I visited a consumer brand that sells pool equipment under its own name and has it made under contract. It wants a corded robot that cleans the floor of private pools, for owners who now vacuum by hand. It expects to sell 20,000 a year.

**Use**
- Pools reach 70 m² and 2 m deep. The robot must find its own way over the whole floor in a 2 hour run, without a remote control.
- Floors slope up to 30°. It must climb that with 0.5 kg of dirt aboard, weighed in water, and mustn't hang up on drain covers or step edges.
- It filters at least 18 m³/h, catches sand down to 0.2 mm and holds 2 litres of wet leaves. Dirt must stay inside when it stops or is lifted out. Owners empty it without tools.

**Given**
- The brand's deck supply delivers 24 V DC, at most 6.25 A (150 W), and has the on/off button and the timer.
- Its floating cable is 12 m long and 9 mm across, with two AWG 16 cores and an aramid strain member. A worn cable must be replaceable at the service desk.

**Limits**
- It has to stand in a shop bay 550 mm long, 450 mm wide and 320 mm high, cable exit included.
- Dry mass is 6.5 kg at most, since many owners are older.
- People lift it out by the handle while it is still full of water, and haul it up by the cable too. Allow 200 N on either.
- A test finger 12 mm across and 80 mm long mustn't touch a moving blade.
- It must be sealed to IP68 at 2 m, in chlorinated water up to 35 °C. Between runs it lies in full sun.

Choice of processes and suppliers is open.

## Design

**What pushes it up a 30° floor**

I aim for a submerged weight of about 13 N, an estimate to be confirmed in a tank. With 0.5 kg of dirt that is 18 N, and a 30° slope pulls back with 18 × sin 30° = 9 N.

Driven wheels are the obvious choice. But the tyres press on that slope with only 18 × cos 30° = 15.6 N, so on slimy tile with a friction of 0.3 they push 4.7 N and slip, unless suction adds load. They also need more sealed shafts. The filter pump moves water anyway, so its outlet jet does the pushing and all four wheels roll free.

At 20 m³/h (5.6 l/s) through a 23 cm² mouth the jet averages 2.4 m/s and gives 5.6 × 2.4 = 13 N. That takes no credit for the jet's contraction. About 4 N is left for rolling and cable drag.

**One motor, two opposed jets**

To come back from a wall, the robot needs a jet at each end. An upright pump with a diverter valve would need one propeller, but it stacks too high: filter top 80, propeller 18, seals 32, motor 125, cable exit 80, together 335 mm against 320. So the motor lies lengthwise, 131 mm above the floor, with a propeller on each shaft end.

If both propellers were fixed to the shaft, the idle one would churn against its closed outlet. Were it to take as much torque as the working one, the motor would need 0.385 N m against a rating of 0.32. Each propeller therefore sits on a CSK 8 PP freewheel, which locks only when that propeller blows outward. The freewheel is rated at 2.5 N m and the motor peaks at 0.5.

The propeller is 58 mm across with 64 mm of pitch. At 3,000 rpm that is 3.2 m/s without slip, and the flow needs 2.4 m/s in the ring round the hub. I estimate 5.6 kPa of rise, so 31 W in the water. At 60 % efficiency that takes 0.165 N m. Seals and the idle freewheel add about 0.055, which makes 0.22 N m.

**Outlets that close themselves**

Each nozzle ends in two leaves and a small tongue on 2 mm stainless pins. The jet opens them, and suction shuts them on their seat when the pump reverses. No actuator is needed.

The nozzle dips 7.5° and turns ±25° by hand, which swings the jet about 3° aside and trims the course. Sideways that is only 0.7 N, too little to steer with.

**Steering without a motor**

Straight runs back and forth would clean one lane for ever. A second motor or a rudder could steer, at the price of another seal or linkage. I let wheel drag do it. The rear axle swings on a kingpin at its left end, and its right end rolls in a track 282 mm away. Toward the handle, drag swings the axle 4°, so the robot runs on a circle of 308 / tan 4° = 4.4 m radius. The other way it runs straight, so each return takes a new lane.

Drag is about 0.6 N against 0.3 N of friction, both estimates. A roller carries the load in the track to keep that friction low. The track also lets in about 4 % of the flow unfiltered.

**Dirt path**

Two belly slots, offset sideways to sweep 184 mm together, take in water at about 0.9 m/s. Flaps of 2 mm silicone on top of them spring shut when the pump stops. The chamber above holds about 2.7 litres under a frame with 180 µm polyester mesh and some 450 cm² of open area. A sponge cord seals the frame to the chamber wall, and ribs in the hood press it down when the top is latched.

Two drain holes empty the bays outside the chamber. Bare, at 4 mm, they would let in sand twenty times coarser than the 0.2 mm to be caught, so a disc of the same mesh is moulded into each. The holes are 6 mm across, since the mesh leaves only about 45 % of them open: 28 × 0.45 = 13 mm², as much as a bare 4 mm hole.

**Keeping the motor dry and cool**

A bought brushed motor, 63 × 125 mm, lies in a glass-filled PP barrel with an O-ring at each joint. Two 10 × 19 × 7 lip seals with grease between them close each shaft end. The air gap to the barrel is only 0.3 to 0.85 mm, since the 25 W of loss must leave through it. Gap and wall together pass that at about 40 K over the water.

Eighteen fins on each end cap leave 10 mm gaps in front of the propeller. From the nozzle side the blades lie at least 85 mm in.

**Weight, floats and wheels**

Two foam floats of about 375 cm³ lift 7 N together. Without them the loaded robot would weigh 25 N and need 12.5 N on the slope, nearly all the thrust. Stainless ballast lies low in each end.

The wheels are PP with TPE tyres, 166 mm across. They run wet on 8 mm stainless axles with 0.3 mm of play. Bearings would need seals against sand. Four small rollers under the belly stand 2.5 mm clear of the floor and help over drains and edges.

**Where the 200 N goes**

A pull at the middle of the grip bends it between arms 166 mm apart: 200 × 166 / 4 = 8,300 N mm. Over a section modulus of about 720 mm³ that is 12 MPa, low for ASA, which yields at about 45. Each arm is held by one 3.5 mm screw through a 2.5 mm web, at 100 / (3.5 × 2.5) = 11 MPa of bearing.

A pull on the cable goes through a crimped ferrule to the gland, the pod's lid and its four bolts. The pod then bears up on the hood, the hood on the dome, and the dome's skirt on six teeth under the tray's ledge. From the pod on, the load passes by contact and not through screws.

**Moulds for 20,000 a year**

Nearly all the shop-made pieces are injection moulded, with walls near 2.5 mm. Thermoforming would make the dome's skin but not its screw bosses. Body, nozzles and handle are ASA for the sun, and the small rollers and axle sleeves are acetal. The pod's lid is glass-filled PBT, because potting bonds to it and not to PP. The two ends are alike by half a turn, so one tool each serves both ducts, nozzles, propellers, inlets and catches. Axles are turned, ballast is sawn, and flaps are die-cut.

**Cable and control**

The cable runs through an M16 gland straight into the lid, where the cores are potted. At 3.9 A its 24 m of core drops about 1.2 V. A board under the lid reverses the motor every 45 s after 2 s of coasting, ramps it up within 5.5 A, and stops it on a jam, when dry, or at 85 °C.

**Assembly and service**

The pump is closed and leak-tested first, then clamped into the hood. Ducts, dome, nozzles, floats and guard follow. The tray gets inlets, ballast, handle, rollers, brush, catches, axles and wheels. The filter is laid in and the top latches on. Owners pull the skirts outward to open it. Lid, gland and cable are one spare part.

**Check against the brief**

- Size: met in the bay of 550 × 450 × 320 mm, at 481 × 406 × 279 mm with the bend guard, 318 mm high with the cable bent over at 80 mm radius, and about 505 × 412 mm in plan with the rear axle swung.
- Dry mass: 5.5 kg estimated, to be weighed.
- Flow of 18 m³/h: 20 estimated, of which 18 to 19 is filtered after the leaks; to be tested.
- Slope with dirt: 13 N against 9 N on paper; to be tested.
- Sand of 0.2 mm: met at the 180 µm mesh, missed for the water that comes in past it, about 4 % through the track and some more through the swivel's socket, the hood's notches over the axle ears, the air gap round the lid's neck and the joint of hood and tray, which the filter's seal can lift by the 0.5 mm of play at the teeth. Before release the rear axle needs slack mesh sleeves at track and socket, in which it can still turn, their pull tested against the 0.3 N that the steering has in hand; the notches and that joint need soft strips that still let the skirts latch, and the gap needs a flap that suction shuts and that still lets out the last air. Mesh won't do there, since wet 180 µm mesh holds air back up to about 1.6 kPa, or 160 mm of water.
- 2 litres of leaves: met, about 2.7.
- Dirt held in when stopped or lifted: to be tested.
- Emptying without tools: met as drawn, since the skirts are pulled off their teeth and the top and filter lifted off by hand; the pull it takes is to be measured once the locks below are in.
- Supply: 3.9 A expected, limited to 5.5 A, under 6.25 A.
- Cable replacement: met, with the lid, which is bolted on and plugged in; the pod then needs a fresh leak test.
- Test finger: met on both sides of the propeller, by 10 mm gaps against its 12 mm and 85 mm of depth against its 80 mm.
- 200 N on the handle: 12 MPa in the grip; screws and bosses to be tested.
- 200 N on the cable: missed so far, since the teeth reach only 1.3 to 2 mm into the skirt and nothing keeps it on them. If they slip, the tray can drop with its water on someone's feet, so before release each skirt needs a lock that keeps it on its teeth under load, snaps shut by itself as the top goes on and is opened by hand. Its shape, its room between the wheels and an opening force that suits older owners have to be worked out, and then the 200 N tested. The model doesn't have these locks yet, nor the mesh sleeves, the soft strips and the flap for the gap.
- IP68 at 2 m: to be tested on each pod.
- Water at 35 °C: the motor's surroundings reach about 75 °C, 10 K under the cut-off; to be tested.
- Sun and chlorine: ageing to be tested.
- Whole floor in 2 hours, drains and step edges: to be tested. Steering has only 0.3 N in hand.

One more weak spot: the centre of buoyancy lies only about 2 mm above the centre of mass, so the robot rights itself slowly. It must be let down wheels first, with time for the air to leave round the gland. Before release the ballast has to go lower or the floats higher, until it lands on its wheels in a tank.

design.py (build123d, millimetres) builds the pieces and their assembly, and ends with product, the parts list, where each made piece names the folder of its shop programs. Its other words: bodies: what moves as one, the first standing still; joins: how the copies of a body hold; joints: a tree, each at 0 in the pose drawn; holds_by: the pair that keeps a setting, or hand, or load; stops: copies that meet at the end of a range; rolls: how it runs on the floor; cables: drawn only; order: each copy with the way it comes from, and how far; show: about six seconds of the product at work; along: threaded on before the wire is fixed; in_place: wound, tied or threaded where it sits; limbs: a latch, tab or flap that bends as part of its piece; yearly: how many are made in a year; spec: the ratings, loads, sizes and flows of such a product; drives: what moves each axis; tools: tool points with their payload. Part 1 of 3:

FILE: design.py
"""Corded water-jet pool floor cleaner. X runs along the travel, toward the handle."""
from functools import cache
from math import asin, cos, degrees, hypot, pi, radians, sin, tan

from build123d import *


WALL, DRAFT = 2.5, 0.7
PILOT, CLEAR = 2.7, 3.9  # holes for the 3.5 tapping screws
ENDS, SIDES = (0, 180), (1, -1)  # the two ends are alike, half a turn about Z apart

# Wheels and axles
AXLE_X, AXLE_Z, AXLE_D, AXLE_PLAY = 154, 83, 8, 0.3
AXLE_END_Y, AXLE_THREAD = 189.3, 12
TYRE_FACE_Y, TYRE_WIDTH, TYRE_R, TYRE_LIP_R = 201, 32.5, 83, 65
RIM_R, RIM_DEPTH, HUB_DEPTH, HUB_SEAT = 77.5, 29.5, 41, 12
CAP_R, CAP_CROWN = 14, 2
WINDOW_R, WINDOW_AT, ARMS = 52, 92.5, 3
ARM_ANGLES = {(1, -1): 82, (-1, -1): 105, (1, 1): 70, (-1, 1): 133}  # (end, side): where one arm points
EAR_D, EAR_Y, END_PLAY, DOG = 15, 135, 0.3, 2.6
SLEEVE_END_Y = TYRE_FACE_Y - HUB_DEPTH - END_PLAY

# Steering: the rear axle swings about a kingpin at its left end, and its right end rolls in a track
SWING, KINGPIN_D, KINGPIN_BACK, KINGPIN_Y = 4, 4, 8.5, 140
SWIVEL, SWIVEL_AT, SOCKET_Y = (21.4, 15.2, 8), -2.4, 146
TRACK_R, TRACK_Y, TREAD = 10, 142, 6
KINGPIN, TRACK_ARM = (-AXLE_X - KINGPIN_BACK, KINGPIN_Y), KINGPIN_Y + TRACK_Y
TRACK_TRAVEL = TRACK_ARM * sin(radians(SWING))

# Dome: rounded plans, one above the other, that close in toward the crown
CROWN_BASE, CROWN_TOP, CROWN_LONG, CROWN_WIDE = 50, 191, 213, 154
NOSE_LEAN, SIDE_LEAN = 0.27, 0.026
LONG_FULLNESS, WIDE_FULLNESS = (3.7, 3.1), (4.4, 2.9)  # (how late the flank turns in, how flat the top is)
PLAN_FULLNESS = (2.9, 4.3)
CROWN_ROWS = (0, 0.12, 0.24, 0.36, 0.48, 0.6, 0.7, 0.79, 0.86, 0.915, 0.955, 0.98, 0.993, 0.9985, 0.9999)
SKIRT_Z, NOSE_Z = 57, 73
ARCH, ARCH_RADII = [(82.5, SKIRT_Z), (86.5, 120), (96, 142), (164, 126), (203, NOSE_Z)], (10, 40, 11, 70, 14)
BOSS_D, BOSS_TOP = 38, 199
SLOT_XS, SLOT_LENGTH, SLOT_Z, SLOT_HEIGHT = (-43, 0, 43), 22, 70, 5
PORT_Z, PORT_WIDE, PORT_HIGH = 126.4, 38.7, 41.2
DOME_SCREWS, DOME_SEAT_Z = [(x, y) for x in (100, -100) for y in (70, -70)], 156

# Hood and tray
SPLIT_Z, HOOD_INSET, LIP = AXLE_Z, 3, 3
REBATE, LIP_PLAY, LEAD_IN = 0.95, 0.5, 3
SIDE_RIB_XS, END_RIB_Y, POCKET_RIB_Y = (28, 84), 85, 30
BULKHEAD_X, POCKET_Y = 127.5, 49
POCKET_FLOOR = [(BULKHEAD_X, 91.5), (160, 91.5), (215, 84.3)]
BELLY_Z, BILGE_Z, BILGE_LONG, BILGE_WIDE = 10, 46, 56, 7
CHANNEL_X, CHANNEL_Z = 78, 23
RECESS_X, RECESS_Y, RECESS_BLEND, LEDGE_Z = 56, 137, 10, 75
CATCH_SCREWS, CATCH_THICK, CATCH_TIP_Y = [(x, 141.5) for x in SLOT_XS], 3, 152.3
FENCE_X, FENCE_Y, FENCE_R, FENCE_Z, FENCE_WALL, GUIDE_RAMP = 132, 118, 35, 67, 2.2, 70
INLET_X, INLET_Y, INLET_WIDE, INLET_LONG, INLET_Z = 105, 32, 25, 120, 35
INLET_EAR, SEAT_Z, SEAT_RISE = 67, 26, 0.5
INLET_SPIGOT, SPIGOT_R, SPIGOT_PLAY = (INLET_WIDE + 2.4, INLET_LONG + 2.4), 4.2, 0.3
FLAP_ROOT, FLAP_TAIL, FLAP_PEGS, FLAP_HOLE_D = 15, (23.5, 100), [(18.5, 22 * k) for k in range(-2, 3)], 3.6
MESH_THICK, MESH_INSET, FILTER_PITCH, FILTER_SKIRT = 0.3, 6.5, (62, 74), 9
SEAL_CORD, FILTER_Z, FILTER_TOP = 5, FENCE_Z + 3.3, 79.3
ROLLER_X, ROLLER_Y, ROLLER_Z, ROLLER_D, ROLLER_WIDTH = 167, 54, 16.5, 28, 8
ROLLER_PIN_D, ROLLER_SCREW, ROLLER_SEAT_D = 4, 12.3, 7.8
BALLAST_X, BALLAST, BALLAST_SCREW, BALLAST_Z = 158, (25, 64, 10), 20, 30
DRAIN_X, DRAIN_D, DRAIN_MESH_D, VENT_D = 138, 6, 10, 25.6
BRUSH_LENGTH, BRUSH_BACK, BRUSH_SCREW = 220, 4, 90

# Handle
GRIP_Z, GRIP_D, ARM_D, ARM_Y, ARM_END_X, ARM_SCREW_X = 49, 22, 16.6, 83, 158, 165
GRIP_X, HORN_AT, HORN_HEADING = 232.5, (225, 65.5), 148
HORN_ROWS = [(0, -11, 11, 11, 11), (13, -12, 11.8, 13, 13.5), (28, -13.5, 13.5, 17, 17), (44, -16, 16, 23, 20), (60, -18, 18, 29, 22), (78, -15, 20, 33, 21), (96, -1, 28, 33, 16)]  # along, outer, inner, above, below
HORN_END, HORN_TIP_X, HORN_GAP = 72, 230, 0.25  # a land in place of its feather edge on the tray, and a flat for the gate
HORN_SCREW_AT, HORN_SEAT_Z = 29, 39.5

# Pump
PUMP_Z = 131
MOTOR_D, MOTOR_LENGTH, SHAFT_D, PILOT_D, PEG_AT, PEG_D = 63, 125, 10, 25, 25, 4
MOTOR_END, CUSHION, LEAD_EXIT_X = MOTOR_LENGTH / 2, 1.6, -45
POD_HALF, POD_R, POD_BORE, POD_FLANGE, POD_BOLT, POD_CAP_THICK = 66, 35, 31.8, 4, 52, 3.5
BELL_X, BELL_R, BELL_BORE, TUNNEL = 54, 43.5, 40.5, (10, 39.3)
DISH_R, DECK_Z, DISH_TOP, DISH_FLANGE, THROAT = 31.5, 35, 44, 3.5, (52, 30)
LID_BOLT, LID_FLANGE, LID_ROOF, LID_RING, NECK_D, NECK_BORE, NECK_THREAD = 43.5, 4, 50, 67, 22, 14.5, 11
SEAL_X, SEAL_D, SEAL_WIDTH, GREASE_ROOM, NOSE_X, FINS = 74.5, 19, 7, 3, 94, 18
BOARD_Z, BOARD_R, BOARD_THICK, BOARD_HOLE_R, BOARD_NOTCH = 37.5, 30.8, 1.6, 1.6, (-24, 5.5)
BOARD_SCREW, BOARD_REST, PLUG_AT, PLUG_PITCH, PLUG_HIGH, PLUG_REACH = (18, 20), (-8, 24), (-19, 16), 3.96, 4.5, 20.5
LEAD_D, LEAD_Z, LOOP_X, LOOP_R = 2.6, 45.3, 12, 10
PROP_X, PROP_LENGTH, PROP_R, PROP_PITCH, PROP_HUB_R, BLADES = 97, 18, 29, 64, 13.5, 3
FREEWHEEL_BORE, FREEWHEEL_D, FREEWHEEL_WIDTH, FREEWHEEL_KEY = 8, 22, 9, (2, 0.6)  # CSK 8 PP, the type with a keyway in its outer ring
HUB_MOUTH_R, STAKE_INNER_R, STAKE_OUTER_R, STAKE_THICK = FREEWHEEL_D / 2 + 0.5, 10.2, 12.6, 1
SHAFT_END = PROP_X + FREEWHEEL_WIDTH + 12
DUCT_X, DUCT_END_X, DUCT_BORE, DUCT_R, DUCT_FLANGE, DUCT_BOLT = 95, 146, 30.2, 32.8, 3, 42
SADDLE_X, CLAMP_Y, CLAMP_WIDTH = 42, 50, 16
FOOT_D, FOOT_HIGH, FOOT_SEAT = 10, 3, POD_R + 2.4
POSTS, FLOAT_Z, FLOAT = [(x, y) for x in (58, -58) for y in (86, -86)], 108, (190, 46, 46)
GUARD_Z, GUARD = FILTER_TOP + 0.2, (216, 204)

# Nozzles
NOZZLE_X, NOZZLE_R, NOZZLE_BORE = 130.7, 36, 33
COLLAR_X, NOZZLE_DIP, MOUTH_AT = 146, 7.5, 62
NOZZLE_TURN, GUIDE_X = 25, 141
VEE, LEAF_R, LEAF_SPAN, LEAF_KNUCKLE = 11, 34.5, 26, 15.5
WINDOW_Y, SEAT_THICK, MULLION = 22, 3.5, 1.3
TONGUE_HALF, TONGUE_HIGH, TONGUE_DROP, TONGUE_KNUCKLE = 13, 26, 29.5, 8
FLAP, KNUCKLE_R, HEEL_R, HINGE_H, HINGE_PIN_D, LUG = 2, 2.6, 3.7, 2.7, 2, 3.8
HINGE_SEAT_D = HINGE_PIN_D - 0.02
LEAF_OPEN, TONGUE_OPEN, INLET_OPEN = 80, 60, 70

# Gland and cable
CABLE_D, GUARD_FOOT, GUARD_BEND_R, GUARD_LENGTH, COIL_PITCH = 9, 28, 92, 50, 8
GLAND_THREAD, GLAND_NOSE, FERRULE, CORE_PITCH = 8, (18, 17), (13, 6), 3.2


def heading(angle, length=1.0):
    return Vector(length * cos(radians(angle)), length * sin(radians(angle)))


def both_ends(points):
    return [(s * x, s * y) for s in SIDES for x, y in points]


def post(at, d, z0, z1, draft=DRAFT):
    """A boss or core pin along Z: d across at z1, wider by its draft at z0."""
    length = abs(z1 - z0)
    plane = Plane((at[0], at[1], z0), z_dir=(0, 0, 1 if z1 > z0 else -1))
    return Solid.make_cone(d / 2 + length * tan(radians(draft)), d / 2, length, plane) if draft else Solid.make_cylinder(d / 2, length, plane)


def rod(d, start, end):
    way = Vector(end) - Vector(start)
    return Solid.make_cylinder(d / 2, way.length, Plane(start, z_dir=way))


def block(at, size, z0, z1, corner=0.0, draft=DRAFT):
    """A drafted block along Z: size at z1, wider at z0."""
    grow = abs(z1 - z0) * tan(radians(draft))
    with BuildPart() as part:
        for z, g in ((z0, grow), (z1, 0)):
            with BuildSketch(Plane((at[0], at[1], z))):
                if corner:
                    RectangleRounded(size[0] + 2 * g, size[1] + 2 * g, corner + g)
                else:
                    Rectangle(size[0] + 2 * g, size[1] + 2 * g)
        loft(ruled=True)
    return part.solid()


def turned(profile, axis=Axis.Z):
    """A body of revolution from (radius, place along the axis) corners."""
    points = [(r, 0, h) if axis == Axis.Z else (h, 0, r) for r, h in profile]
    return Solid.revolve(Face(Wire.make_polygon(points)), 360, axis)


def across(profile, half):
    """A side profile of (x, z) corners, drawn out to both sides."""
    return Solid.extrude(Face(Wire.make_polygon([(x, -half, z) for x, z in profile])), (0, 2 * half, 0))


def lengthwise(profile, half):
    """An end profile of (y, z) corners, drawn out toward both ends."""
    return Solid.extrude(Face(Wire.make_polygon([(-half, y, z) for y, z in profile])), (2 * half, 0, 0))


def at_both_ends(shape):
    return [shape.rotate(Axis.Z, end) for end in ENDS]


def sideways(x, size, corner, y0, y1, draft=DRAFT):
    """A block along Y at the axles' height: size at y0, smaller by its draft at y1."""
    less = abs(y1 - y0) * tan(radians(draft))
    with BuildPart() as part:
        for y, g in ((y0, 0), (y1, less)):
            with BuildSketch(Plane((x, y, AXLE_Z), x_dir=(1, 0, 0), z_dir=(0, 1, 0))):
                RectangleRounded(size[0] - 2 * g, size[1] - 2 * g, corner - g)
        loft(ruled=True)
    return part.solid()


# ---------------------------------------------------------------- skins

def plan(z, a, b, nx, ny):
    points = []
    for k in range(48):
        c, s, reach = cos(k * pi / 24), sin(k * pi / 24), 1
        for _ in range(12):
            reach /= (abs(reach * c) ** nx + abs(reach * s) ** ny) ** (2 / (nx + ny))
        points.append((a * reach * c, b * reach * s, z))
    return Wire([Edge.make_spline(points, periodic=True, parameters=list(range(49)))])


def crown_row(z, inset):
    rise = (z - CROWN_BASE) / (CROWN_TOP - inset - CROWN_BASE)
    a = (CROWN_LONG - inset - NOSE_LEAN * (z - CROWN_BASE)) * (1 - rise ** LONG_FULLNESS[0]) ** (1 / LONG_FULLNESS[1])
    b = (CROWN_WIDE - inset - SIDE_LEAN * (z - CROWN_BASE)) * (1 - rise ** WIDE_FULLNESS[0]) ** (1 / WIDE_FULLNESS[1])
    return (z, a, b, *(n + (2 - n) * rise ** 3 for n in PLAN_FULLNESS))


@cache
def crown(inset, foot=CROWN_BASE):
    """The dome's body from foot up, inset under its outer skin."""
    return Solid.make_loft([plan(*crown_row(foot + k * (CROWN_TOP - inset - foot), inset)) for k in CROWN_ROWS])


def rim(z, inset):
    """The outline on which hood and tray meet."""
    _, a, b, nx, ny = crown_row(SPLIT_Z, HOOD_INSET)
    return plan(z, a - inset, b - inset, nx, ny)


@cache
def bowl(inset, top=SPLIT_Z):
    """The tray's body: leaning walls that turn into the belly."""
    _, a, b, nx, ny = crown_row(SPLIT_Z, HOOD_INSET)
    walls = [(top + (BILGE_Z - top) * k / 4, 0) for k in range(4)]
    bilge = [(BILGE_Z - (BILGE_Z - BELLY_Z - inset) * sin(radians(t)) / sin(radians(84)), 1 - cos(radians(t))) for t in (0, 13, 26, 38, 50, 60, 69, 77, 84)]
    lean = lambda z: inset + SIDE_LEAN * (SPLIT_Z - z)
    return Solid.make_loft([plan(z, a - lean(z) - (BILGE_LONG - inset) * k, b - lean(z) - (BILGE_WIDE - inset) * k, nx, ny) for z, k in walls + bilge])


@cache
def arches(lift=0.0):
    """All that lies under the dome's edge."""
    with BuildPart() as part:
        with BuildSketch(Plane.XZ.offset(-250)):
            with BuildLine():
                edge = [(x, z + lift) for x, z in [(0, SKIRT_Z), *ARCH, (320, NOSE_Z)]]
                FilletPolyline(edge, radius=ARCH_RADII)
                Polyline(edge[-1], (320, -20), (0, -20), edge[0])
            make_face()
            mirror(about=Plane.YZ)
        extrude(amount=500)
    return part.solid()


@cache
def nozzle_port():
    with BuildPart() as part:
        with BuildSketch(Plane.YZ.offset(BULKHEAD_X + 2)):
            with Locations((0, PORT_Z)):
                Ellipse(PORT_WIDE, PORT_HIGH)
        with BuildSketch(Plane.YZ.offset(BULKHEAD_X + 162)):
            with Locations((0, PORT_Z - 1)):
                Ellipse(PORT_WIDE + 1.6, PORT_HIGH + 2.6)
        loft()
    return part.solid()


@cache
def skirt_slots():
    with BuildPart() as part:
        with BuildSketch(Plane.XZ.offset(-(CROWN_WIDE - 6))):
            with Locations([(x, SLOT_Z + SLOT_HEIGHT / 2) for x in SLOT_XS]):
                RectangleRounded(SLOT_LENGTH, SLOT_HEIGHT, 1)
        extrude(amount=-12)
    return part.part


def make_dome():
    """The gland passes through its boss, and the air escapes round the gland as the robot sinks."""
    with BuildPart() as boss:
        add(post((0, 0), BOSS_D, CROWN_TOP - 2, BOSS_TOP, 1))
        fillet(boss.edges().group_by(Axis.Z)[-1], 1.5)
    with BuildPart() as room:
        add(crown(WALL, CROWN_BASE + 1))
        add(post((0, 0), BOSS_D - 2 * WALL, CROWN_TOP - 6, BOSS_TOP - WALL, 1))
        add([post(at, 7, CROWN_TOP, DOME_SEAT_Z, 0.5) for at in DOME_SCREWS], mode=Mode.SUBTRACT)
    with BuildPart() as dome:
        add([crown(0), boss.part])
        add(room.part, mode=Mode.SUBTRACT)
        add([arches(), *at_both_ends(nozzle_port()), *at_both_ends(skirt_slots()), post((0, 0), VENT_D, CROWN_TOP, BOSS_TOP + 1, 0),
             *[post(at, PILOT, DOME_SEAT_Z - 1, DOME_SEAT_Z + 18.5, 0.25) for at in DOME_SCREWS]], mode=Mode.SUBTRACT)
    return dome.part


# ---------------------------------------------------------------- hood: all but its flanks

CLAMP_POSTS = [(x, y) for x in (SADDLE_X, -SADDLE_X) for y in (CLAMP_Y, -CLAMP_Y)]
GUIDE_SCREWS, GUIDE_SEAT_Z = both_ends([(GUIDE_X, 0)]), PUMP_Z - NOZZLE_BORE - 0.2 - 16


@cache
def hood_body(t):
    """The hood's body, t under its skin, with the nozzle pockets and the screw wells sunk in."""
    (x0, z0), *floor = [(x, z - t) for x, z in POCKET_FLOOR]
    with BuildPart() as pocket:
        add(across([(x0 - t + 0.9, z0), *floor, (floor[-1][0], 200), (x0 - t - 0.2, 200)], 80))
        add(block((0, 0), (500, 2 * (POCKET_Y + t)), 201, 70), mode=Mode.INTERSECT)
    with BuildPart() as wells:
        add([post(at, 9 + 2 * t, 200, DOME_SEAT_Z - t) for at in DOME_SCREWS])
        add([post(at, 6.5 + 1.6 * t, 200, PUMP_Z + 15 - t) for at in CLAMP_POSTS])
        add([post(at, 16 + 1.6 * t, 200, FLOAT_Z + FLOAT[2] + WALL - t) for at in POSTS])
        add([post(at, 6.5 + 1.6 * t, 170, FLOAT_Z + 15 - t) for at in POSTS])
    with BuildPart() as body:
        add(crown(HOOD_INSET + t, SPLIT_Z - t))
        add([*at_both_ends(pocket.part), wells.part], mode=Mode.SUBTRACT)
    return body.solid()


def duct_flange(gap=0.0):
    with BuildSketch() as outline:
        Circle(NOZZLE_R + 0.8 + gap)
        SlotCenterToCenter(2 * DUCT_BOLT, 11 + 2 * gap)
    return outline.sketch


def duct_seat(length):
    """The flat recess in the bulkhead that a duct is bolted into."""
    return Solid.extrude(Plane((BULKHEAD_X, 0, PUMP_Z), x_dir=(0, 1, 0), z_dir=(1, 0, 0)) * duct_flange(0.2).face(), (length, 0, 0))


def bulkhead_holes():
    return [rod(d, (BULKHEAD_X - 5, y, PUMP_Z), (BULKHEAD_X + 1, y, PUMP_Z)) for y, d in ((0, 2 * DUCT_R + 1.2), (DUCT_BOLT, 4.5), (-DUCT_BOLT, 4.5))]


EAR_ROOMS = [  # the rooms in the tray's rear ears: middle, size, corner, mouth
    (-AXLE_X + SWIVEL_AT, (SWIVEL[0] + 2, SWIVEL[1] + 0.4), 5, SOCKET_Y),
    (-AXLE_X - TRACK_TRAVEL / 2, (TRACK_TRAVEL + 2 * TRACK_R + 0.2, 2 * TRACK_R + 0.3), TRACK_R, -TRACK_Y),
]


@cache
def ear_notches():
    with BuildPart() as notches:
        with BuildSketch(Plane.XZ.offset(-150)):
            with Locations((AXLE_X, AXLE_Z - 5)):
                SlotCenterToCenter(10, EAR_D + 0.6, rotation=90)
        extrude(amount=45)
        mirror(about=Plane.XZ)
        for x, (long, high), corner, y in EAR_ROOMS:
            add(sideways(x, (long + 2 * WALL + 0.8, high + 2 * WALL + 20.8), corner + WALL + 0.4, 1.05 * y, 0.65 * y, 0).translate((0, 0, -10)))
    return notches.part


def tray_wall(at, side):
    """How far from the middle the room inside the tray's rim ends, less its play: sideways at x = at, or else lengthwise at y = at."""
    _, a, b, nx, ny = crown_row(SPLIT_Z, HOOD_INSET)
    a, b = a - WALL - LIP_PLAY, b - WALL - LIP_PLAY
    return b * (1 - (at / a) ** nx) ** (1 / ny) if side else a * (1 - (at / b) ** ny) ** (1 / nx)


def hood_rib(foot, wall, nose):
    """Its foot holds the filter's rim down; its nose leads the hood into the tray and springs the two walls into line."""
    tip = [(wall - 9, foot[-1][1]), (wall - 8, FILTER_TOP - 7), (wall - LEAD_IN, FILTER_TOP - 7), (wall, FILTER_TOP - 1)] if nose else [(wall, FILTER_TOP)]
    lip = SPLIT_Z - LIP + 0.2
    outline = [*foot, *tip, (wall, lip), (wall + 1, lip), (wall + 1, SPLIT_Z + 0.5), (250, SPLIT_Z + 0.5), (250, 200), (foot[0][0] - 1.2, 200)]
    return across(outline, 3) & lengthwise([(-0.5, 70), (0.5, 70), (1.65, 201), (-1.65, 201)], 260)


@cache
def hood_ribs():
    side_foot = [(FENCE_Y - 5, FILTER_TOP)]
    end_foot = [(FENCE_X - 6, FILTER_TOP), (FENCE_X + 6, FILTER_TOP), (FENCE_X + 12, AXLE_Z + 6)]  # it arches over the axle
    ribs = [hood_rib(side_foot, tray_wall(x + 0.6, True), x > RECESS_X).rotate(Axis.Z, 90).translate((s * x, 0, 0)) for x in SIDE_RIB_XS for s in SIDES]
    ribs += [hood_rib(end_foot, tray_wall(END_RIB_Y + 0.6, False), True).translate((0, s * END_RIB_Y, 0)) for s in SIDES]
    return [copy for rib in ribs for copy in at_both_ends(rib)]


def make_hood():
    with BuildPart() as mounts:
        add([block((s * SADDLE_X, 0), (1.5, 2 * CLAMP_Y - 7.5), CROWN_TOP, PUMP_Z + 14, draft=0.5) for s in SIDES])
        add(rod(2 * POD_R, (-POD_HALF, 0, PUMP_Z), (POD_HALF, 0, PUMP_Z)), mode=Mode.SUBTRACT)
        add(block((-SADDLE_X, 0), (6, TUNNEL[0] + 6.4), PUMP_Z, PUMP_Z + TUNNEL[1] + 3.6), mode=Mode.SUBTRACT)  # the pod's tunnel stands in this notch and takes the motor's torque
        add(hood_ribs())
        add([post(at, 8, PUMP_Z + 14, PUMP_Z) for at in CLAMP_POSTS])
        add([post(at, 8, FLOAT_Z + 14, FLOAT_Z) for at in POSTS])
    with BuildPart() as room:
        add(hood_body(WALL))
        add(mounts.part, mode=Mode.SUBTRACT)
    with BuildPart() as hood:
        add(hood_body(0))
        add(room.part, mode=Mode.SUBTRACT)
        add(at_both_ends(duct_seat(2)), mode=Mode.SUBTRACT)
        extrude(Face(rim(SPLIT_Z, REBATE + LIP_PLAY), [rim(SPLIT_Z, WALL - 0.1)]), LIP, dir=(0, 0, -1))
        add([foot for rib in hood_ribs() for foot in (rib & block((0, 0), (600, 600), 0, SPLIT_Z + 0.3, draft=0)).solids()])
        add([block(at, (9, 1.5), POCKET_FLOOR[0][1] - 1, FILTER_TOP) for at in both_ends([(FENCE_X - 0.5, s * POCKET_RIB_Y) for s in SIDES])])  # four more feet on the filter's rim
        add([post(at, 8.5, POCKET_FLOOR[0][1] - 1, GUIDE_SEAT_Z) for at in GUIDE_SCREWS])  # a guide screw seats on each, with its tip clear of the duct
        add([*[post(at, PILOT, PUMP_Z - 1, PUMP_Z + 16, 0.25) for at in CLAMP_POSTS],
             *[post(at, PILOT, FLOAT_Z - 1, FLOAT_Z + 16, 0.25) for at in POSTS],
             *[post(at, 3.2, GUIDE_SEAT_Z - 1, POCKET_FLOOR[0][1] + 1, 0.25) for at in GUIDE_SCREWS],
             *[post(at, CLEAR, DOME_SEAT_Z - 4, DOME_SEAT_Z + 1, 0) for at in DOME_SCREWS],
             post((0, 0), VENT_D, CROWN_TOP - 12, CROWN_TOP, 0),
             *[hole.rotate(Axis.Z, end) for hole in bulkhead_holes() for end in ENDS], ear_notches()], mode=Mode.SUBTRACT)
    return hood.part


# ---------------------------------------------------------------- tray

ROLLERS = both_ends([(ROLLER_X, ROLLER_Y), (ROLLER_X, -ROLLER_Y)])
PAD_Z = ROLLER_Z - ROLLER_PIN_D / 2


@cache
def tray_body(t):
    """The tray's body, t under its skin, with the brush channel, the side recesses and the roller wells pressed in."""
    with BuildPart() as channel:
        with BuildSketch(Plane.XZ):
            Polygon((-CHANNEL_X - 10 - t, 0), (CHANNEL_X + 10 + t, 0), (CHANNEL_X + t, CHANNEL_Z + t), (-CHANNEL_X - t, CHANNEL_Z + t), align=None)
        extrude(amount=200, both=True)
        with BuildPart(mode=Mode.PRIVATE) as recess:
            with BuildSketch(Plane.YZ) as section:
                Polygon((RECESS_Y - t, LEDGE_Z + t), (RECESS_Y - t - 1, CHANNEL_Z + t), (100, CHANNEL_Z + t), (100, 5), (190, 5), (190, LEDGE_Z + t), align=None)
                fillet(section.vertices().sort_by_distance((RECESS_Y, CHANNEL_Z))[0], 7 - t)
            extrude(amount=100, both=True)
            for z, x in ((0, RECESS_X + t + 1.4), (LEDGE_Z + 5, RECESS_X + t)):
                with BuildSketch(Plane.XY.offset(z)):
                    with Locations((0, 145)):
                        Rectangle(2 * (x + RECESS_BLEND - t), 100)
                    with Locations([(s * (x + 20), RECESS_Y + 3 + RECESS_BLEND - t - 50) for s in SIDES]):
                        RectangleRounded(40, 100, RECESS_BLEND - t + 0.5, mode=Mode.SUBTRACT)
            loft(ruled=True, mode=Mode.INTERSECT)
        add(at_both_ends(recess.part))
    with BuildPart() as body:
        add(bowl(t, SPLIT_Z + 6 * t))
        add([channel.part, *[block(at, (ROLLER_D + 3 + 1.6 * t, ROLLER_WIDTH + 0.8 + 1.6 * t), 0, ROLLER_Z + ROLLER_D / 2 + 1.5 + 0.8 * t) for at in ROLLERS]], mode=Mode.SUBTRACT)
    return body.solid()


INLET_SCREWS = both_ends([(INLET_X, INLET_Y + s * INLET_EAR) for s in SIDES])
BALLAST_SCREWS = both_ends([(BALLAST_X, s * BALLAST_SCREW) for s in SIDES])
ARM_SCREWS = [(ARM_SCREW_X, s * ARM_Y) for s in SIDES]
ROLLER_SCREWS = [(x, y + s * ROLLER_SCREW) for x, y in ROLLERS for s in SIDES]
BRUSH_SCREWS = [(0, s * BRUSH_SCREW) for s in SIDES]
ARM_WEB_Z = GRIP_Z + 4.5


def arm_holes():
    return [rod(ARM_D + 2, (ARM_SCREW_X + 6, s * (ARM_Y - 0.8), GRIP_Z), (220, s * (ARM_Y - 0.8), GRIP_Z)) for s in SIDES]


@cache
def axle_holes(side):
    """In front a round hole, with a notch across the ear's end for the spacer's dogs; behind it the swivel's socket or the roller's track, with a way for the axle through its floor.
    About 4 % of the pump's flow comes in through the track."""
    x, size, corner, y = EAR_ROOMS[side < 0]
    front = rod(AXLE_D + 0.15, (AXLE_X, side * 105, AXLE_Z), (AXLE_X, side * 180, AXLE_Z)) + block((AXLE_X, side * (EAR_Y + 22.7)), (DOG + 0.2, 50), AXLE_Z - 9, AXLE_Z + 9, draft=0)
    travel = 1 if side > 0 else TRACK_TRAVEL - 2.4
    with BuildPart() as rear:
        add(sideways(x, size, corner, y, side * 95, 0.55))
        add(bowl(-0.3, SPLIT_Z + 15), mode=Mode.SUBTRACT)
        add(sideways(-AXLE_X - travel / 2, (travel + AXLE_D + 1.4, AXLE_D + 1.4), AXLE_D / 2 + 0.6, y, side * 105, 0.55))
        add(sideways(x, size, corner, y, side * 180, 0))
    return [front, rear.solid()]


def rear_ears():
    """The track's mouth is an arc about the kingpin, on which the roller's flange runs."""
    with BuildPart() as ears:
        add([sideways(x, (long + 2 * WALL, high + 2 * WALL), corner + WALL, y, 0.68 * y, 0) for x, (long, high), corner, y in EAR_ROOMS])
        add(post(KINGPIN, 2 * TRACK_ARM - 0.3, 0, 2 * AXLE_Z, 0), mode=Mode.INTERSECT)
    return ears.part


def make_tray():
    with BuildPart() as fittings:  # the wall of the debris chamber, and the screw bosses
        add(block((0, 0), (2 * FENCE_X, 2 * FENCE_Y), BELLY_Z, FENCE_Z, FENCE_R, 0.5))
        add(block((0, 0), (2 * (FENCE_X - FENCE_WALL), 2 * (FENCE_Y - FENCE_WALL)), FENCE_Z, BELLY_Z - 1, FENCE_R - FENCE_WALL, 0.5), mode=Mode.SUBTRACT)
        guide = across([(-1, BELLY_Z), (1.4, BELLY_Z), (0.8, FENCE_Z - 4), (-0.1, FENCE_Z - 1), (-1, FENCE_Z - 1)], 2) & block((0, 0), (9, 1), BELLY_Z, FENCE_Z, draft=0.5)
        for s in SIDES:  # eight ramps centre the filter's skirt, with 0.5 of play a side
            add([*at_both_ends(guide.translate((FENCE_X, s * GUIDE_RAMP, 0))), *at_both_ends(guide.rotate(Axis.Z, 90).translate((s * GUIDE_RAMP, FENCE_Y, 0)))])
        for places, z0, z1 in ((INLET_SCREWS, BELLY_Z, SEAT_Z), (BALLAST_SCREWS, BELLY_Z, BALLAST_Z), (ARM_SCREWS, BELLY_Z, ARM_WEB_Z), (BRUSH_SCREWS, BELLY_Z, CHANNEL_Z + 13), (ROLLER_SCREWS, BELLY_Z, PAD_Z + 15.5)):
            add([post(at, 7, z0, z1, 0.5) for at in places])
        add([block((x, y + s * 8.7), (7.5, 6), BELLY_Z, PAD_Z + 6) for x, y in ROLLERS for s in SIDES])
        add([post(at, ROLLER_SEAT_D + 4, BELLY_Z, PAD_Z + WALL) for at in ROLLER_SCREWS])  # the wall behind the sunk seats
        add([block((x + 20, y), (36, 1.4), BELLY_Z, GRIP_Z - ARM_D / 2 - 2) for x, y in ARM_SCREWS])  # gussets take the handle's pull
        add([block(((x + FENCE_X) / 2 - 1.5, y), (x - FENCE_X - 1, 1.2), BELLY_Z, ARM_WEB_Z - 1) for x, y in ARM_SCREWS])
    with BuildPart() as room:
        add(tray_body(WALL))
        add(fittings.part, mode=Mode.SUBTRACT)
    with BuildPart() as pads:  # seats for the screws that keep the rollers' pins in their grooves
        add([block((x, y + s * (ROLLER_SCREW - 0.9)), (7.4, 10), PAD_Z + 3.5, PAD_Z, 1.5) for x, y in ROLLERS for s in SIDES])
    with BuildPart() as holes:
        add([post(at, ROLLER_SEAT_D, BELLY_Z - 1, PAD_Z, 1.5) for at in ROLLER_SCREWS])  # where the belly lies lower, the seats are sunk into it, level with the pins
        add([block(at, (ROLLER_PIN_D + 0.1, 20.3), 0, PAD_Z + ROLLER_PIN_D, draft=0.5) for at in ROLLERS])
        add([block(at, [size + 2 * SPIGOT_PLAY for size in INLET_SPIGOT], BELLY_Z - 1, BELLY_Z + 4, SPIGOT_R + SPIGOT_PLAY, 0) for at in both_ends([(INLET_X, INLET_Y)])])
        for places, z0, z1 in ((INLET_SCREWS, SEAT_Z + 1, BELLY_Z + WALL), (BALLAST_SCREWS, BALLAST_Z + 1, BALLAST_Z - 14), (ARM_SCREWS, ARM_WEB_Z + 1, ARM_WEB_Z - 13),
                               (ROLLER_SCREWS, PAD_Z - 3, PAD_Z + 13.6), (BRUSH_SCREWS, CHANNEL_Z - 1, CHANNEL_Z + 11), (both_ends(CATCH_SCREWS), LEDGE_Z - 1, LEDGE_Z + 11)):
            add([post(at, PILOT, z0, z1, 0.25) for at in places])
        add([*arm_holes(), *axle_holes(1), *axle_holes(-1), post(KINGPIN, KINGPIN_D + 0.2, AXLE_Z - 12, AXLE_Z + 12, 0), *[post(at, 3.2, 0, ARM_WEB_Z - 15, 0.55) for at in ARM_SCREWS]])
        add([post((s * DRAIN_X, 0), DRAIN_D, 0, BELLY_Z + 4, 0) for s in SIDES])  # they drain the bays outside the debris chamber
        add([post((s * DRAIN_X, 0), DRAIN_MESH_D, BELLY_Z + WALL - MESH_THICK, BELLY_Z + 5, 0) for s in SIDES])  # where their mesh lies, flush with the floor
    with BuildPart() as tray:
        add(tray_body(0))
        extrude(Face(rim(SPLIT_Z - LIP - 0.2, REBATE)), 10, dir=(0, 0, 1), mode=Mode.SUBTRACT)
        add([pads.part, rear_ears(), *[rod(EAR_D, (AXLE_X, side * 112, AXLE_Z), (AXLE_X, side * EAR_Y, AXLE_Z)) for side in SIDES]])
        add(room.part, mode=Mode.SUBTRACT)
        add([post(at, 7, LEDGE_Z + 1, LEDGE_Z + 13, 0.5) for at in both_ends(CATCH_SCREWS)])
        add(holes.part, mode=Mode.SUBTRACT)
    return tray.part


def make_catch():
    """Its three teeth fill the slots of a skirt, 1.3 to 2 deep, and the skirt rides over their ramps; it is pulled outward to lift the top off.
    When the robot is hauled up by its cable, the plate bears on the tray's ledge to within 3.5 of the teeth's tips."""
    z0, bite = LEDGE_Z - CATCH_THICK, SLOT_Z + 0.5
    with BuildPart() as catch:
        with BuildSketch(Plane.XY.offset(z0)):
            with Locations((0, (RECESS_Y + 0.5 + 149.5) / 2)):
                RectangleRounded(2 * RECESS_X - 2, 149.5 - RECESS_Y - 0.5, 1.5)
            with Locations((0, CATCH_TIP_Y - 3.7)):  # the skirt springs back against this land
                Rectangle(2 * SLOT_XS[-1], 4)
            with Locations(CATCH_SCREWS):
                Circle(1.95, mode=Mode.SUBTRACT)
        extrude(amount=CATCH_THICK)
        with BuildSketch(Plane.XY.offset(bite)):
            with Locations([(x, CATCH_TIP_Y - 1.75) for x in SLOT_XS]):
                Rectangle(SLOT_LENGTH - 1.6, 3.5)
        extrude(amount=LEDGE_Z - bite)
        add(lengthwise([(CATCH_TIP_Y + 0.3, z0 - 0.2), (CATCH_TIP_Y + 0.3, LEDGE_Z + 0.4), (CATCH_TIP_Y - 2.9, LEDGE_Z + 0.4)], 80), mode=Mode.SUBTRACT)
    return catch.part


def flap_heel(opens):
    return heading(opens - degrees(asin(HINGE_H / HEEL_R)), HEEL_R)


def flap_section(reach, opens):
    """A flap seen along its hinge, which is the origin: a plate on its seat, a knuckle, and a heel that meets the seat when it is open."""
    heel = flap_heel(opens)
    with BuildSketch() as section:
        Circle(KNUCKLE_R)
        Polygon((-reach, -KNUCKLE_R), (0, -KNUCKLE_R), (0, 0), heading(150, KNUCKLE_R - 0.01), (-4.5, FLAP - KNUCKLE_R), (-reach, FLAP - KNUCKLE_R), align=None)
        way = degrees(asin(heel.Y / HEEL_R))
        Polygon((0, 0), heading(way - 45, KNUCKLE_R - 0.01), heel, heading(way + 45, KNUCKLE_R - 0.01), align=None)
    return section.sketch


PEG_WING_Z = INLET_Z + FLAP - 0.25


def peg_windows():
    """The mould reaches through them to form the wings of the pegs."""
    return [block((x, y + s * 2.3), (3.4, 2.6), INLET_Z - WALL - 1, PEG_WING_Z, draft=1) for x, y in FLAP_PEGS for s in SIDES]


def make_inlet():
    """A chimney over a slot in the belly: a spigot locates it, and its foot seats on the tray's floor all round, so that no sand runs out beside it.
    The flap is buttoned on five winged pegs, and its seat rises toward the free edge, which bends the flap shut."""
    edge, wing, neck = INLET_WIDE / 2 + 3, PEG_WING_Z, 1
    with BuildPart() as inlet:
        add(block((0, 0), (INLET_WIDE + 2 * WALL, INLET_LONG + 2 * WALL), INLET_Z - WALL, BELLY_Z + WALL, 5.5, 0.5))
        add(block((0, 0), INLET_SPIGOT, BELLY_Z + WALL, BELLY_Z, SPIGOT_R))
        with BuildSketch(Plane.XY.offset(INLET_Z - WALL)):
            RectangleRounded(2 * edge, INLET_LONG + 6, 5)
            with Locations((FLAP_TAIL[0] / 2, 0)):
                RectangleRounded(*FLAP_TAIL, 3)
        extrude(amount=WALL + SEAT_RISE)
        add([post((0, s * INLET_EAR), 12, INLET_Z + SEAT_RISE, SEAT_Z) for s in SIDES])
        add(across([(-edge, INLET_Z + SEAT_RISE), (FLAP_ROOT, INLET_Z), (40, INLET_Z), (40, INLET_Z + 5), (-edge, INLET_Z + 5)], 90), mode=Mode.SUBTRACT)
        for s in SIDES:
            add([post((0, s * INLET_EAR), 7.4, INLET_Z + 1, SEAT_Z + WALL), post((0, s * INLET_EAR), CLEAR, SEAT_Z - 1, INLET_Z, 0)], mode=Mode.SUBTRACT)
        add(block((0, 0), (INLET_WIDE - 0.4, INLET_LONG - 0.4), BELLY_Z - 1, INLET_Z + 1, 2.8, 0.5), mode=Mode.SUBTRACT)
        half = [(neck, INLET_Z), (neck, wing), (3.2, wing), (3.15, wing + 0.8), (neck, wing + 2.2)]
        peg = lengthwise([*half, *[(-y, z) for y, z in half[::-1]]], 2) & block((0, 0), (2.8, 9), INLET_Z, wing + 2.2, draft=1)
        add([peg.translate((x, y, 0)) for x, y in FLAP_PEGS])
        add(peg_windows(), mode=Mode.SUBTRACT)
    return inlet.part


def flap_outline():
    """Corners of an inlet flap, with their radii: the leaf, and its tail on the pegs."""
    half = [(-INLET_WIDE / 2 - 3, INLET_LONG / 2 + 2.5, 4), (FLAP_ROOT, INLET_LONG / 2 + 2.5, 4), (FLAP_ROOT, FLAP_TAIL[1] / 2, 3), (FLAP_TAIL[0], FLAP_TAIL[1] / 2, 3)]
    return [(x, -y, r) for x, y, r in half] + half[::-1]


def make_inlet_flap():
    """Sheet of 60 Shore A. About 0.5 kPa of suction bends it open; it springs shut when the pump stops, also when the robot hangs by its handle."""
    with BuildPart() as flap:
        with BuildSketch():
            with BuildLine():
                FilletPolyline([(x, y) for x, y, _ in flap_outline()], radius=[r for *_, r in flap_outline()], close=True)
            make_face()
            with Locations(FLAP_PEGS):
                Circle(FLAP_HOLE_D / 2, mode=Mode.SUBTRACT)
        extrude(amount=FLAP, dir=(0, 0, 1))
    return flap.part


def make_roller():
    r, w, bore = ROLLER_D / 2, ROLLER_WIDTH / 2, ROLLER_PIN_D / 2 + 0.15
    with BuildPart() as roller:
        with BuildSketch(Plane.XZ):
            with BuildLine():
                Polyline((r - 2, 2), (4.6, 2.3), (4.2, w), (bore, w), (bore, -w), (4.2, -w), (4.6, -2.3), (r - 2, -2))
                ThreePointArc((r - 2, -2), (r, 0), (r - 2, 2))
            make_face()
        revolve(axis=Axis.Z)
    return roller.part


def make_ballast():
    """One lies low in each end, so that the robot sinks level and wheels down."""
    with BuildPart() as ballast:
        Box(*BALLAST, align=(Align.CENTER, Align.CENTER, Align.MIN))
        with Locations([(0, s * BALLAST_SCREW) for s in SIDES]):
            Hole(2)
    return ballast.part


def make_brush():
    with BuildPart() as brush:
        Box(10, BRUSH_LENGTH, BRUSH_BACK, align=(Align.CENTER, Align.CENTER, Align.MAX))
        with Locations([(0, y, -BRUSH_BACK) for y in range(-102, 103, 6) if abs(abs(y) - BRUSH_SCREW) > 5]):
            Cone(2.2, 1.4, CHANNEL_Z - BRUSH_BACK, align=(Align.CENTER, Align.CENTER, Align.MAX))
        with Locations(BRUSH_SCREWS):
            Hole(1.95)
    return brush.part


def fence_outline(out):
    """The outline of the debris chamber's wall, so much further out."""
    return (2 * (FENCE_X + out), 2 * (FENCE_Y + out)), FENCE_R + out


def make_mesh():
    """Polyester cloth, 180 micron."""
    size, corner = fence_outline(-MESH_INSET)
    with BuildPart() as mesh:
        with BuildSketch():
            RectangleRounded(*size, corner)
        extrude(amount=MESH_THICK)
    return mesh.part


def fence_ring(inner, outer, root, tip):
    """A drafted wall that follows the debris chamber's, from inner to outer at its root."""
    lean = abs(tip - root) * tan(radians(DRAFT))
    (size, corner), (room, room_corner) = fence_outline(outer - lean), fence_outline(inner)
    return block((0, 0), size, root, tip, corner) - block((0, 0), room, tip, root, room_corner)


def make_drain_mesh():
    """A disc of the filter's cloth, moulded into the tray over a drain hole."""
    with BuildPart() as mesh:
        add(post((0, 0), DRAIN_MESH_D, 0, MESH_THICK, 0))
    return mesh.part


def make_filter_frame():
    """A groove with the seal in it straddles the wall of the debris chamber. The hood's ribs press on its rim, and the guard backs its cross ribs."""
    top, middle, groove = FILTER_TOP - FILTER_Z, -FENCE_WALL / 2, SEAL_CORD / 2 - 0.1
    with BuildPart() as frame:
        with BuildSketch():
            size, corner = fence_outline(middle + groove + 2)
            RectangleRounded(*size, corner)
            with BuildSketch(mode=Mode.SUBTRACT):
                size, corner = fence_outline(-MESH_INSET - 5)
                RectangleRounded(*size, corner)
                with GridLocations(FILTER_PITCH[0], 0, 3, 1):
                    Rectangle(5, 400, mode=Mode.SUBTRACT)
                with GridLocations(0, FILTER_PITCH[1], 1, 2):
                    Rectangle(400, 5, mode=Mode.SUBTRACT)
        extrude(amount=WALL)
        add([fence_ring(middle + groove, middle + groove + 1.9, 0, -FILTER_SKIRT), fence_ring(middle - groove - 1.6, middle - groove, 0, -SEAL_CORD - 1), fence_ring(middle - 1, middle + 1, WALL, top)])
        add([block((k * FILTER_PITCH[0], 0), (1.6, 2 * (FENCE_Y + middle)), WALL, top) for k in (-1, 0, 1)])
        add([block((0, k * FILTER_PITCH[1] / 2), (2 * (FENCE_X + middle), 1.6), WALL, top) for k in SIDES])
        add(make_mesh(), mode=Mode.SUBTRACT)
    return frame.part


def make_filter_seal():
    """An endless sponge cord, pressed into the frame's groove; the latched top squeezes it by a third, with about 60 N."""
    size, corner = fence_outline(-FENCE_WALL / 2)
    with BuildPart() as seal:
        with BuildSketch(mode=Mode.PRIVATE) as loop:
            RectangleRounded(*size, corner)
        with BuildSketch(Plane(loop.wire() @ 0, z_dir=loop.wire() % 0)):
            Circle(SEAL_CORD / 2)
        sweep(path=loop.wire())
    return seal.part


# ---------------------------------------------------------------- handle

HORN_PLANE = Plane((*HORN_AT, GRIP_Z), x_dir=heading(HORN_HEADING), z_dir=(0, 0, 1))
HORN_SCREW = tuple(Vector(HORN_AT) + heading(HORN_HEADING, HORN_SCREW_AT))[:2]


def horn_section(along, outer, inner, above, below, t):
    points = []
    for k in range(24):
        c, s = cos(k * pi / 12), sin(k * pi / 12)
        points.append(HORN_PLANE.from_local_coords((along, (outer + inner) / 2 + ((inner - outer) / 2 - t) * c, ((above if s > 0 else below) - t) * s)))
    return Wire([Edge.make_spline(points[18:] + points[:18], periodic=True, parameters=list(range(25)))])


@cache
def horn_body(t):
    rows = [(along + (-t if k == 0 else t if k == len(HORN_ROWS) - 1 else 0) * 0.4, *rest) for k, (along, *rest) in enumerate(HORN_ROWS)]
    return Solid.make_loft([horn_section(*row, t) for row in rows])


def horn_seam():
    """The joint between grip and horn: it opens a little upward and downward, for draft."""
    return HORN_PLANE * across([(-0.1, 0), (-0.45, 14), (0.45, 14), (0.1, 0), (0.45, -14), (-0.45, -14)], 14)


def past_horn():
    return HORN_PLANE * across([(HORN_END, 0), (HORN_END - 18, 45), (130, 45), (130, -45), (HORN_END - 22, -45)], 60)


@cache
def horn_half(upper):
    with BuildPart() as half:
        add(horn_body(0))
        add(horn_seam(), mode=Mode.SUBTRACT)
        split(bisect_by=Plane.YZ.offset(HORN_TIP_X), keep=Keep.BOTTOM)
        add(past_horn(), mode=Mode.SUBTRACT)
        if not upper:
            add(post(HORN_SCREW, 7.2, 20, HORN_SEAT_Z - WALL), mode=Mode.SUBTRACT)
        add(horn_body(WALL) if upper else horn_body(WALL) - post(HORN_SCREW, 11, 20, HORN_SEAT_Z), mode=Mode.SUBTRACT)
        add(bowl(-HORN_GAP), mode=Mode.SUBTRACT)
        split(bisect_by=Plane.XY.offset(GRIP_Z + (0.05 if upper else -0.05)), keep=Keep.TOP if upper else Keep.BOTTOM)
        if upper:  # its boss reaches through the handle's arm to the lower half
            add(post(HORN_SCREW, 7, 80, HORN_SEAT_Z) & horn_body(WALL / 3))
            add(post(HORN_SCREW, PILOT - 0.25, HORN_SEAT_Z - 1, GRIP_Z + 15, 0.55), mode=Mode.SUBTRACT)
        else:
            add(post(HORN_SCREW, CLEAR, 20, GRIP_Z, 0), mode=Mode.SUBTRACT)
    return half.part


def mirrored(part):
    with BuildPart() as other:
        add(part)
        mirror(about=Plane.XZ, mode=Mode.REPLACE)
    return other.part


def make_upper_left_horn():
    return horn_half(True)


def make_lower_left_horn():
    return horn_half(False)


def make_upper_right_horn():
    return mirrored(horn_half(True))


def make_lower_right_horn():
    return mirrored(horn_half(False))


@cache
def handle_paths():
    """The middle line of the grip, and of the arm on the +Y side."""
    end, way = Vector(*HORN_AT, GRIP_Z), heading(HORN_HEADING)
    corner = end - way * ((GRIP_X - end.X) / -way.X)
    knee = end + way * ((ARM_Y - end.Y) / way.Y)
    turn = (end - corner).length
    start = corner - Vector(0, turn, 0)
    grip = Wire([Edge.make_line((GRIP_X, 0, GRIP_Z), start), Edge.make_tangent_arc(start, (0, 1, 0), end)])
    a, b = knee - way * 4, knee - Vector(4, 0, 0)
    arm = Wire([Edge.make_line(end, a), Edge.make_tangent_arc(a, way, b), Edge.make_line(b, (ARM_END_X, ARM_Y, GRIP_Z))])
    return grip, arm


def square_to(path):
    return Plane(path @ 0, x_dir=(path % 0).cross(Vector(0, 0, -1)), z_dir=path % 0)


def slot_along(path, half, roof, corner):
    with BuildPart() as slot:
        with BuildSketch(square_to(path)) as section:
            Polygon((-half - 0.3, -13), (half + 0.3, -13), (half, roof), (-half, roof), align=None)
            fillet(section.vertices().group_by(Axis.Y)[-1], corner)
        sweep(path=path)
    return slot.part


def handle_slots(grow=0.0):
    """The slots that core the grip and an arm from below."""
    grip, arm = handle_paths()
    longer = Wire([Edge.make_line(arm @ 0 - (arm % 0) * 5, arm @ 0), *arm.edges()])
    with BuildPart() as slots:
        add(slot_along(grip, 7 + grow, 8 + grow, 6.5))
        split(bisect_by=Plane(arm @ 0 - (arm % 0) * (3 - grow), z_dir=arm % 0 + Vector(0, 0, 0.04)), keep=Keep.BOTTOM)
        add(slot_along(longer, 4.3 + grow, ARM_WEB_Z - GRIP_Z + grow, 0.7))
        add(HORN_PLANE * across([(8.3 + grow, -14), (7.9 + grow, 14), (10.6 - grow, 14), (10.2 - grow, -14)], 9), mode=Mode.SUBTRACT)  # a web keeps water from passing the filter this way
    return slots.part

def make_handle():
    """A round grip whose arms run through the horns into the tray."""
    grip, arm = handle_paths()
    with BuildPart() as handle:
        with BuildSketch(square_to(grip)):
            Circle(GRIP_D / 2)
        sweep(path=grip)
        add(horn_seam(), mode=Mode.SUBTRACT)
        with BuildSketch(square_to(arm)):
            Circle(ARM_D / 2)
        sweep(path=arm)
        add(rod(ARM_D, arm @ 0 - (arm % 0), arm @ 0))
        add(across([(ARM_END_X + 0.1, GRIP_Z), (ARM_END_X + 0.6, GRIP_Z + 12), (0, GRIP_Z + 12), (0, GRIP_Z - 12), (ARM_END_X + 0.6, GRIP_Z - 12)], 100), mode=Mode.SUBTRACT)
        add(handle_slots(), mode=Mode.SUBTRACT)
        add([post(HORN_SCREW, 8.1, GRIP_Z + 12, GRIP_Z), post(ARM_SCREWS[0], 7.4, GRIP_Z + 12, ARM_WEB_Z + WALL), post(ARM_SCREWS[0], CLEAR, GRIP_Z, GRIP_Z + 12, 0)], mode=Mode.SUBTRACT)
        mirror(about=Plane.XZ)
    return handle.part


# ---------------------------------------------------------------- wheels: Z points outward, 0 at the tyre's outer face

NIB_ANGLES = [(k + 0.25) * 360 / ARMS for k in range(ARMS)]
DISC_EDGE = [(TYRE_LIP_R, -4), (RIM_R - 0.2, -6.3), (RIM_R + 0.2, -RIM_DEPTH)]


def disc_face(r):
    return CAP_CROWN - (CAP_CROWN - DISC_EDGE[0][1]) * (r / TYRE_LIP_R) ** 2


def hub_flutes():
    """Between the ribs; each ends in a window at the hub's root, through which the mould forms the underside of a nib for the cap."""
    flute = across([(10.05, -HUB_DEPTH), (10.45, -4.1), (13.6, -4.1), (14, -HUB_DEPTH)], 3) & lengthwise([(-2.25, -HUB_DEPTH), (2.25, -HUB_DEPTH), (1.85, -4), (-1.85, -4)], 20)
    return [flute.rotate(Axis.Z, turn) for turn in NIB_ANGLES]


def make_wheel():
    bore = (AXLE_D + AXLE_PLAY) / 2
    with BuildPart() as ribs:
        for reach, profile, turn in ((75, [(12, -36), (20, -24), (36, -14), (56, -10.5), (76, -11)], 0), (36, [(12, -36), (20, -26), (29, -20), (36, -18.5)], 180 / ARMS)):
            with BuildPart(mode=Mode.PRIVATE) as rib:
                with BuildSketch(Plane.XZ):
                    with BuildLine():
                        Spline(profile)
                        Polyline(profile[-1], (profile[-1][0] + 0.8 * (turn > 0), disc_face(profile[-1][0]) - 1.2), (30, disc_face(30) - 1.2), (12, -1), profile[0])
                    make_face()
                extrude(amount=2, both=True)
                add(lengthwise([(-0.95, 2), (-0.6, -37), (0.6, -37), (0.95, 2)], 90), mode=Mode.INTERSECT)
            add([rib.part.rotate(Axis.Z, turn + k * 360 / ARMS) for k in range(ARMS)])
    with BuildPart() as wheel:
        with BuildSketch(Plane.XZ):
            with BuildLine():
                ThreePointArc((CAP_R + 0.15, disc_face(CAP_R)), (40, disc_face(40)), DISC_EDGE[0])
                Polyline(*DISC_EDGE, (RIM_R - 2.1, -RIM_DEPTH), (RIM_R - 2.6, -8.4), (TYRE_LIP_R, DISC_EDGE[0][1] - WALL))
                ThreePointArc((TYRE_LIP_R, DISC_EDGE[0][1] - WALL), (40, disc_face(40) - WALL), (17, disc_face(17) - WALL))
                Polyline((17, disc_face(17) - WALL), (15.5, -2.6), (13.1, -3), (12.6, 3 - HUB_DEPTH), (9.05, 3 - HUB_DEPTH), (9, -HUB_DEPTH), (bore + 0.15, -HUB_DEPTH), (bore, -26),
                         (bore + 0.15, -HUB_SEAT), (6.6, -HUB_SEAT), (6.9, 5.5 - HUB_DEPTH), (10.2, 5.5 - HUB_DEPTH), (10.5, -8), (11.05, -6.4),
                         (11.12, -0.3), (CAP_R + 0.15, -0.3), (CAP_R + 0.15, disc_face(CAP_R)))
            make_face()
        revolve(axis=Axis.Z)
        with BuildSketch(Plane.XY.offset(-12)):
            with PolarLocations(WINDOW_AT, ARMS, 180 / ARMS):
                Circle(WINDOW_R)
            Circle(RIM_R - 2.7, mode=Mode.INTERSECT)
        extrude(amount=15, mode=Mode.SUBTRACT)
        add(ribs.part)
        nib = across([(10.55, -4.1), (10.55, -2), (11.2, -0.4), (11.6, -0.4), (11.6, -4.1)], 1.7)
        backing = across([(8.3, 5 - HUB_DEPTH), (8.6, -7.6), (11.2, -7.6), (11.2, 5 - HUB_DEPTH)], 4) & lengthwise([(-3.7, 5 - HUB_DEPTH), (3.7, 5 - HUB_DEPTH), (3.35, -7), (-3.35, -7)], 20)
        add([feature.rotate(Axis.Z, turn) for feature in (nib, backing) for turn in NIB_ANGLES])
        add(hub_flutes(), mode=Mode.SUBTRACT)
        add([block((RIM_R - 2.6, 0), (2.4, 1.2), -6.6, 1 - RIM_DEPTH).rotate(Axis.Z, 20 + 40 * k) for k in range(9)])
    return wheel.part


def make_tyre():
    with BuildPart() as tyre:
        with BuildSketch(Plane.XZ) as section:
            with BuildLine():
                Polyline((TYRE_R - 0.4, -TYRE_WIDTH), (RIM_R - 1.5, -TYRE_WIDTH), (RIM_R - 1.8, -RIM_DEPTH), *DISC_EDGE[::-1], (TYRE_LIP_R + 0.1, -3.2), (72, 0), (TYRE_R - 0.4, 0))
                ThreePointArc((TYRE_R - 0.4, 0), (TYRE_R, -TYRE_WIDTH / 2), (TYRE_R - 0.4, -TYRE_WIDTH))
            make_face()
            fillet(section.vertices().group_by(Axis.X)[-1], 2.5)
        revolve(axis=Axis.Z)
    return tyre.part


def make_hub_cap():
    with BuildPart() as cap:
        with BuildSketch(Plane.XZ):
            with BuildLine():
                ThreePointArc((0, CAP_CROWN), (7, disc_face(7)), (CAP_R - 0.4, disc_face(CAP_R)))
                Polyline((CAP_R - 0.4, disc_face(CAP_R)), (CAP_R - 0.1, 1.4), (CAP_R - 0.1, -0.3), (10.5, -0.3), (10.45, -4.15), (10.95, -4.25), (10.95, -5.5), (10.1, -7), (9.1, -7), (9, -0.3), (0, -0.3), (0, CAP_CROWN))
            make_face()
        revolve(axis=Axis.Z)
        with Locations((-CAP_R, 0)):  # a notch to prise it out
            Box(2, 4, 10, mode=Mode.SUBTRACT)
    return cap.part


def make_retainer():
    """Screwed to the axle's end, it keeps the wheel on."""
    with BuildPart() as retainer:
        with BuildSketch():
            Circle(8)
            Circle(2.15, mode=Mode.SUBTRACT)
        extrude(amount=WALL)
        chamfer(retainer.edges().group_by(Axis.Z)[-1], 0.4)
    return retainer.part


def sleeve_ribs(z0, z1):
    return [block((6.8, 0), (2.8, 1.8), z0, z1).rotate(Axis.Z, 60 * k) for k in range(6)]


def make_spacer():
    """It slides on the front axle, between the tray's ear and the hub; its two dogs stand in notches of the ear."""
    bore, length = AXLE_D / 2, SLEEVE_END_Y - EAR_Y
    with BuildPart() as spacer:
        add(turned([(bore + 0.3, 0), (8.5, 0), (8.5, 2), (6.5, 2), (6.25, length), (bore + 0.4, length), (bore + 0.12, 7)]))
        add(sleeve_ribs(2, length))
        add([block((0, s * 6.2), (DOG, 2.4), 0, -2, draft=1) for s in SIDES])
    return spacer.part


def swivel_pin_hole():
    return rod(KINGPIN_D - 0.02, (-KINGPIN_BACK, -SWIVEL[1], 0), (-KINGPIN_BACK, SWIVEL[1], 0))


def make_swivel():
    """It carries the rear axle on the kingpin, and spaces the left wheel."""
    bore, half, length = AXLE_D / 2, SWIVEL[2] / 2, SLEEVE_END_Y - KINGPIN_Y
    with BuildPart() as swivel:
        with BuildSketch():
            with Locations((SWIVEL_AT, 0)):
                RectangleRounded(*SWIVEL[:2], 5)
        extrude(amount=half, both=True, taper=DRAFT)
        add([post((0, 0), 12.5, half, length), *sleeve_ribs(half, length)])
        add([turned([(0, -half), (bore + 0.45, -half), (bore + 0.12, 0.5 - half), (bore + 0.06, 0), (bore + 0.22, length - 0.5), (bore + 0.6, length), (0, length)]), swivel_pin_hole()], mode=Mode.SUBTRACT)
    return swivel.part


def make_track_roller():
    """It turns on the rear axle and carries the tray on its tread, so that the wheel's drag alone swings the axle; it also spaces the right wheel."""
    bore, length = AXLE_D / 2, SLEEVE_END_Y - TRACK_Y
    with BuildPart() as roller:
        add(turned([(bore + 0.5, -TREAD), (6.2, -TREAD), (6.3, 0), (7.7, 0), (7.8, -TREAD), (TRACK_R - 0.5, -TREAD), (TRACK_R - 0.06, 0.6 - TREAD), (TRACK_R, 0), (TRACK_R + WALL, 0), (TRACK_R + WALL, 2),
                    (6.5, 2), (6.25, length), (bore + 0.3, length), (bore + 0.1, 0), (bore + 0.16, 0.5 - TREAD)]))
        add(sleeve_ribs(2, length))
    return roller.part


def make_axle():
    with BuildPart() as axle:
        Cylinder(AXLE_D / 2, 2 * AXLE_END_Y)
        chamfer(axle.edges().filter_by(GeomType.CIRCLE), 0.5)
        for s in SIDES:
            add(turned([(0, s * AXLE_END_Y), (2, s * AXLE_END_Y), (2, s * (AXLE_END_Y - AXLE_THREAD)), (1.65, s * (AXLE_END_Y - AXLE_THREAD)), (1.65, s * (AXLE_END_Y - 15)), (0, s * (AXLE_END_Y - 16))]), mode=Mode.SUBTRACT)
    return axle.part


# ---------------------------------------------------------------- pump: the origin is on its axis, in the middle of the robot

def round_about_x(r, count, start=0):
    return [(r * cos(radians(start + k * 360 / count)), r * sin(radians(start + k * 360 / count))) for k in range(count)]


POD_BOLTS, LID_BOLTS, BOARD_SCREWS = round_about_x(POD_BOLT, 4, 45), round_about_x(LID_BOLT, 4, 45), both_ends([BOARD_SCREW])
NECK_TOP, DISH_RIM_R = BOSS_TOP - PUMP_Z, SADDLE_X - 1.2  # the rim stands between the hood's saddles and takes the thrust
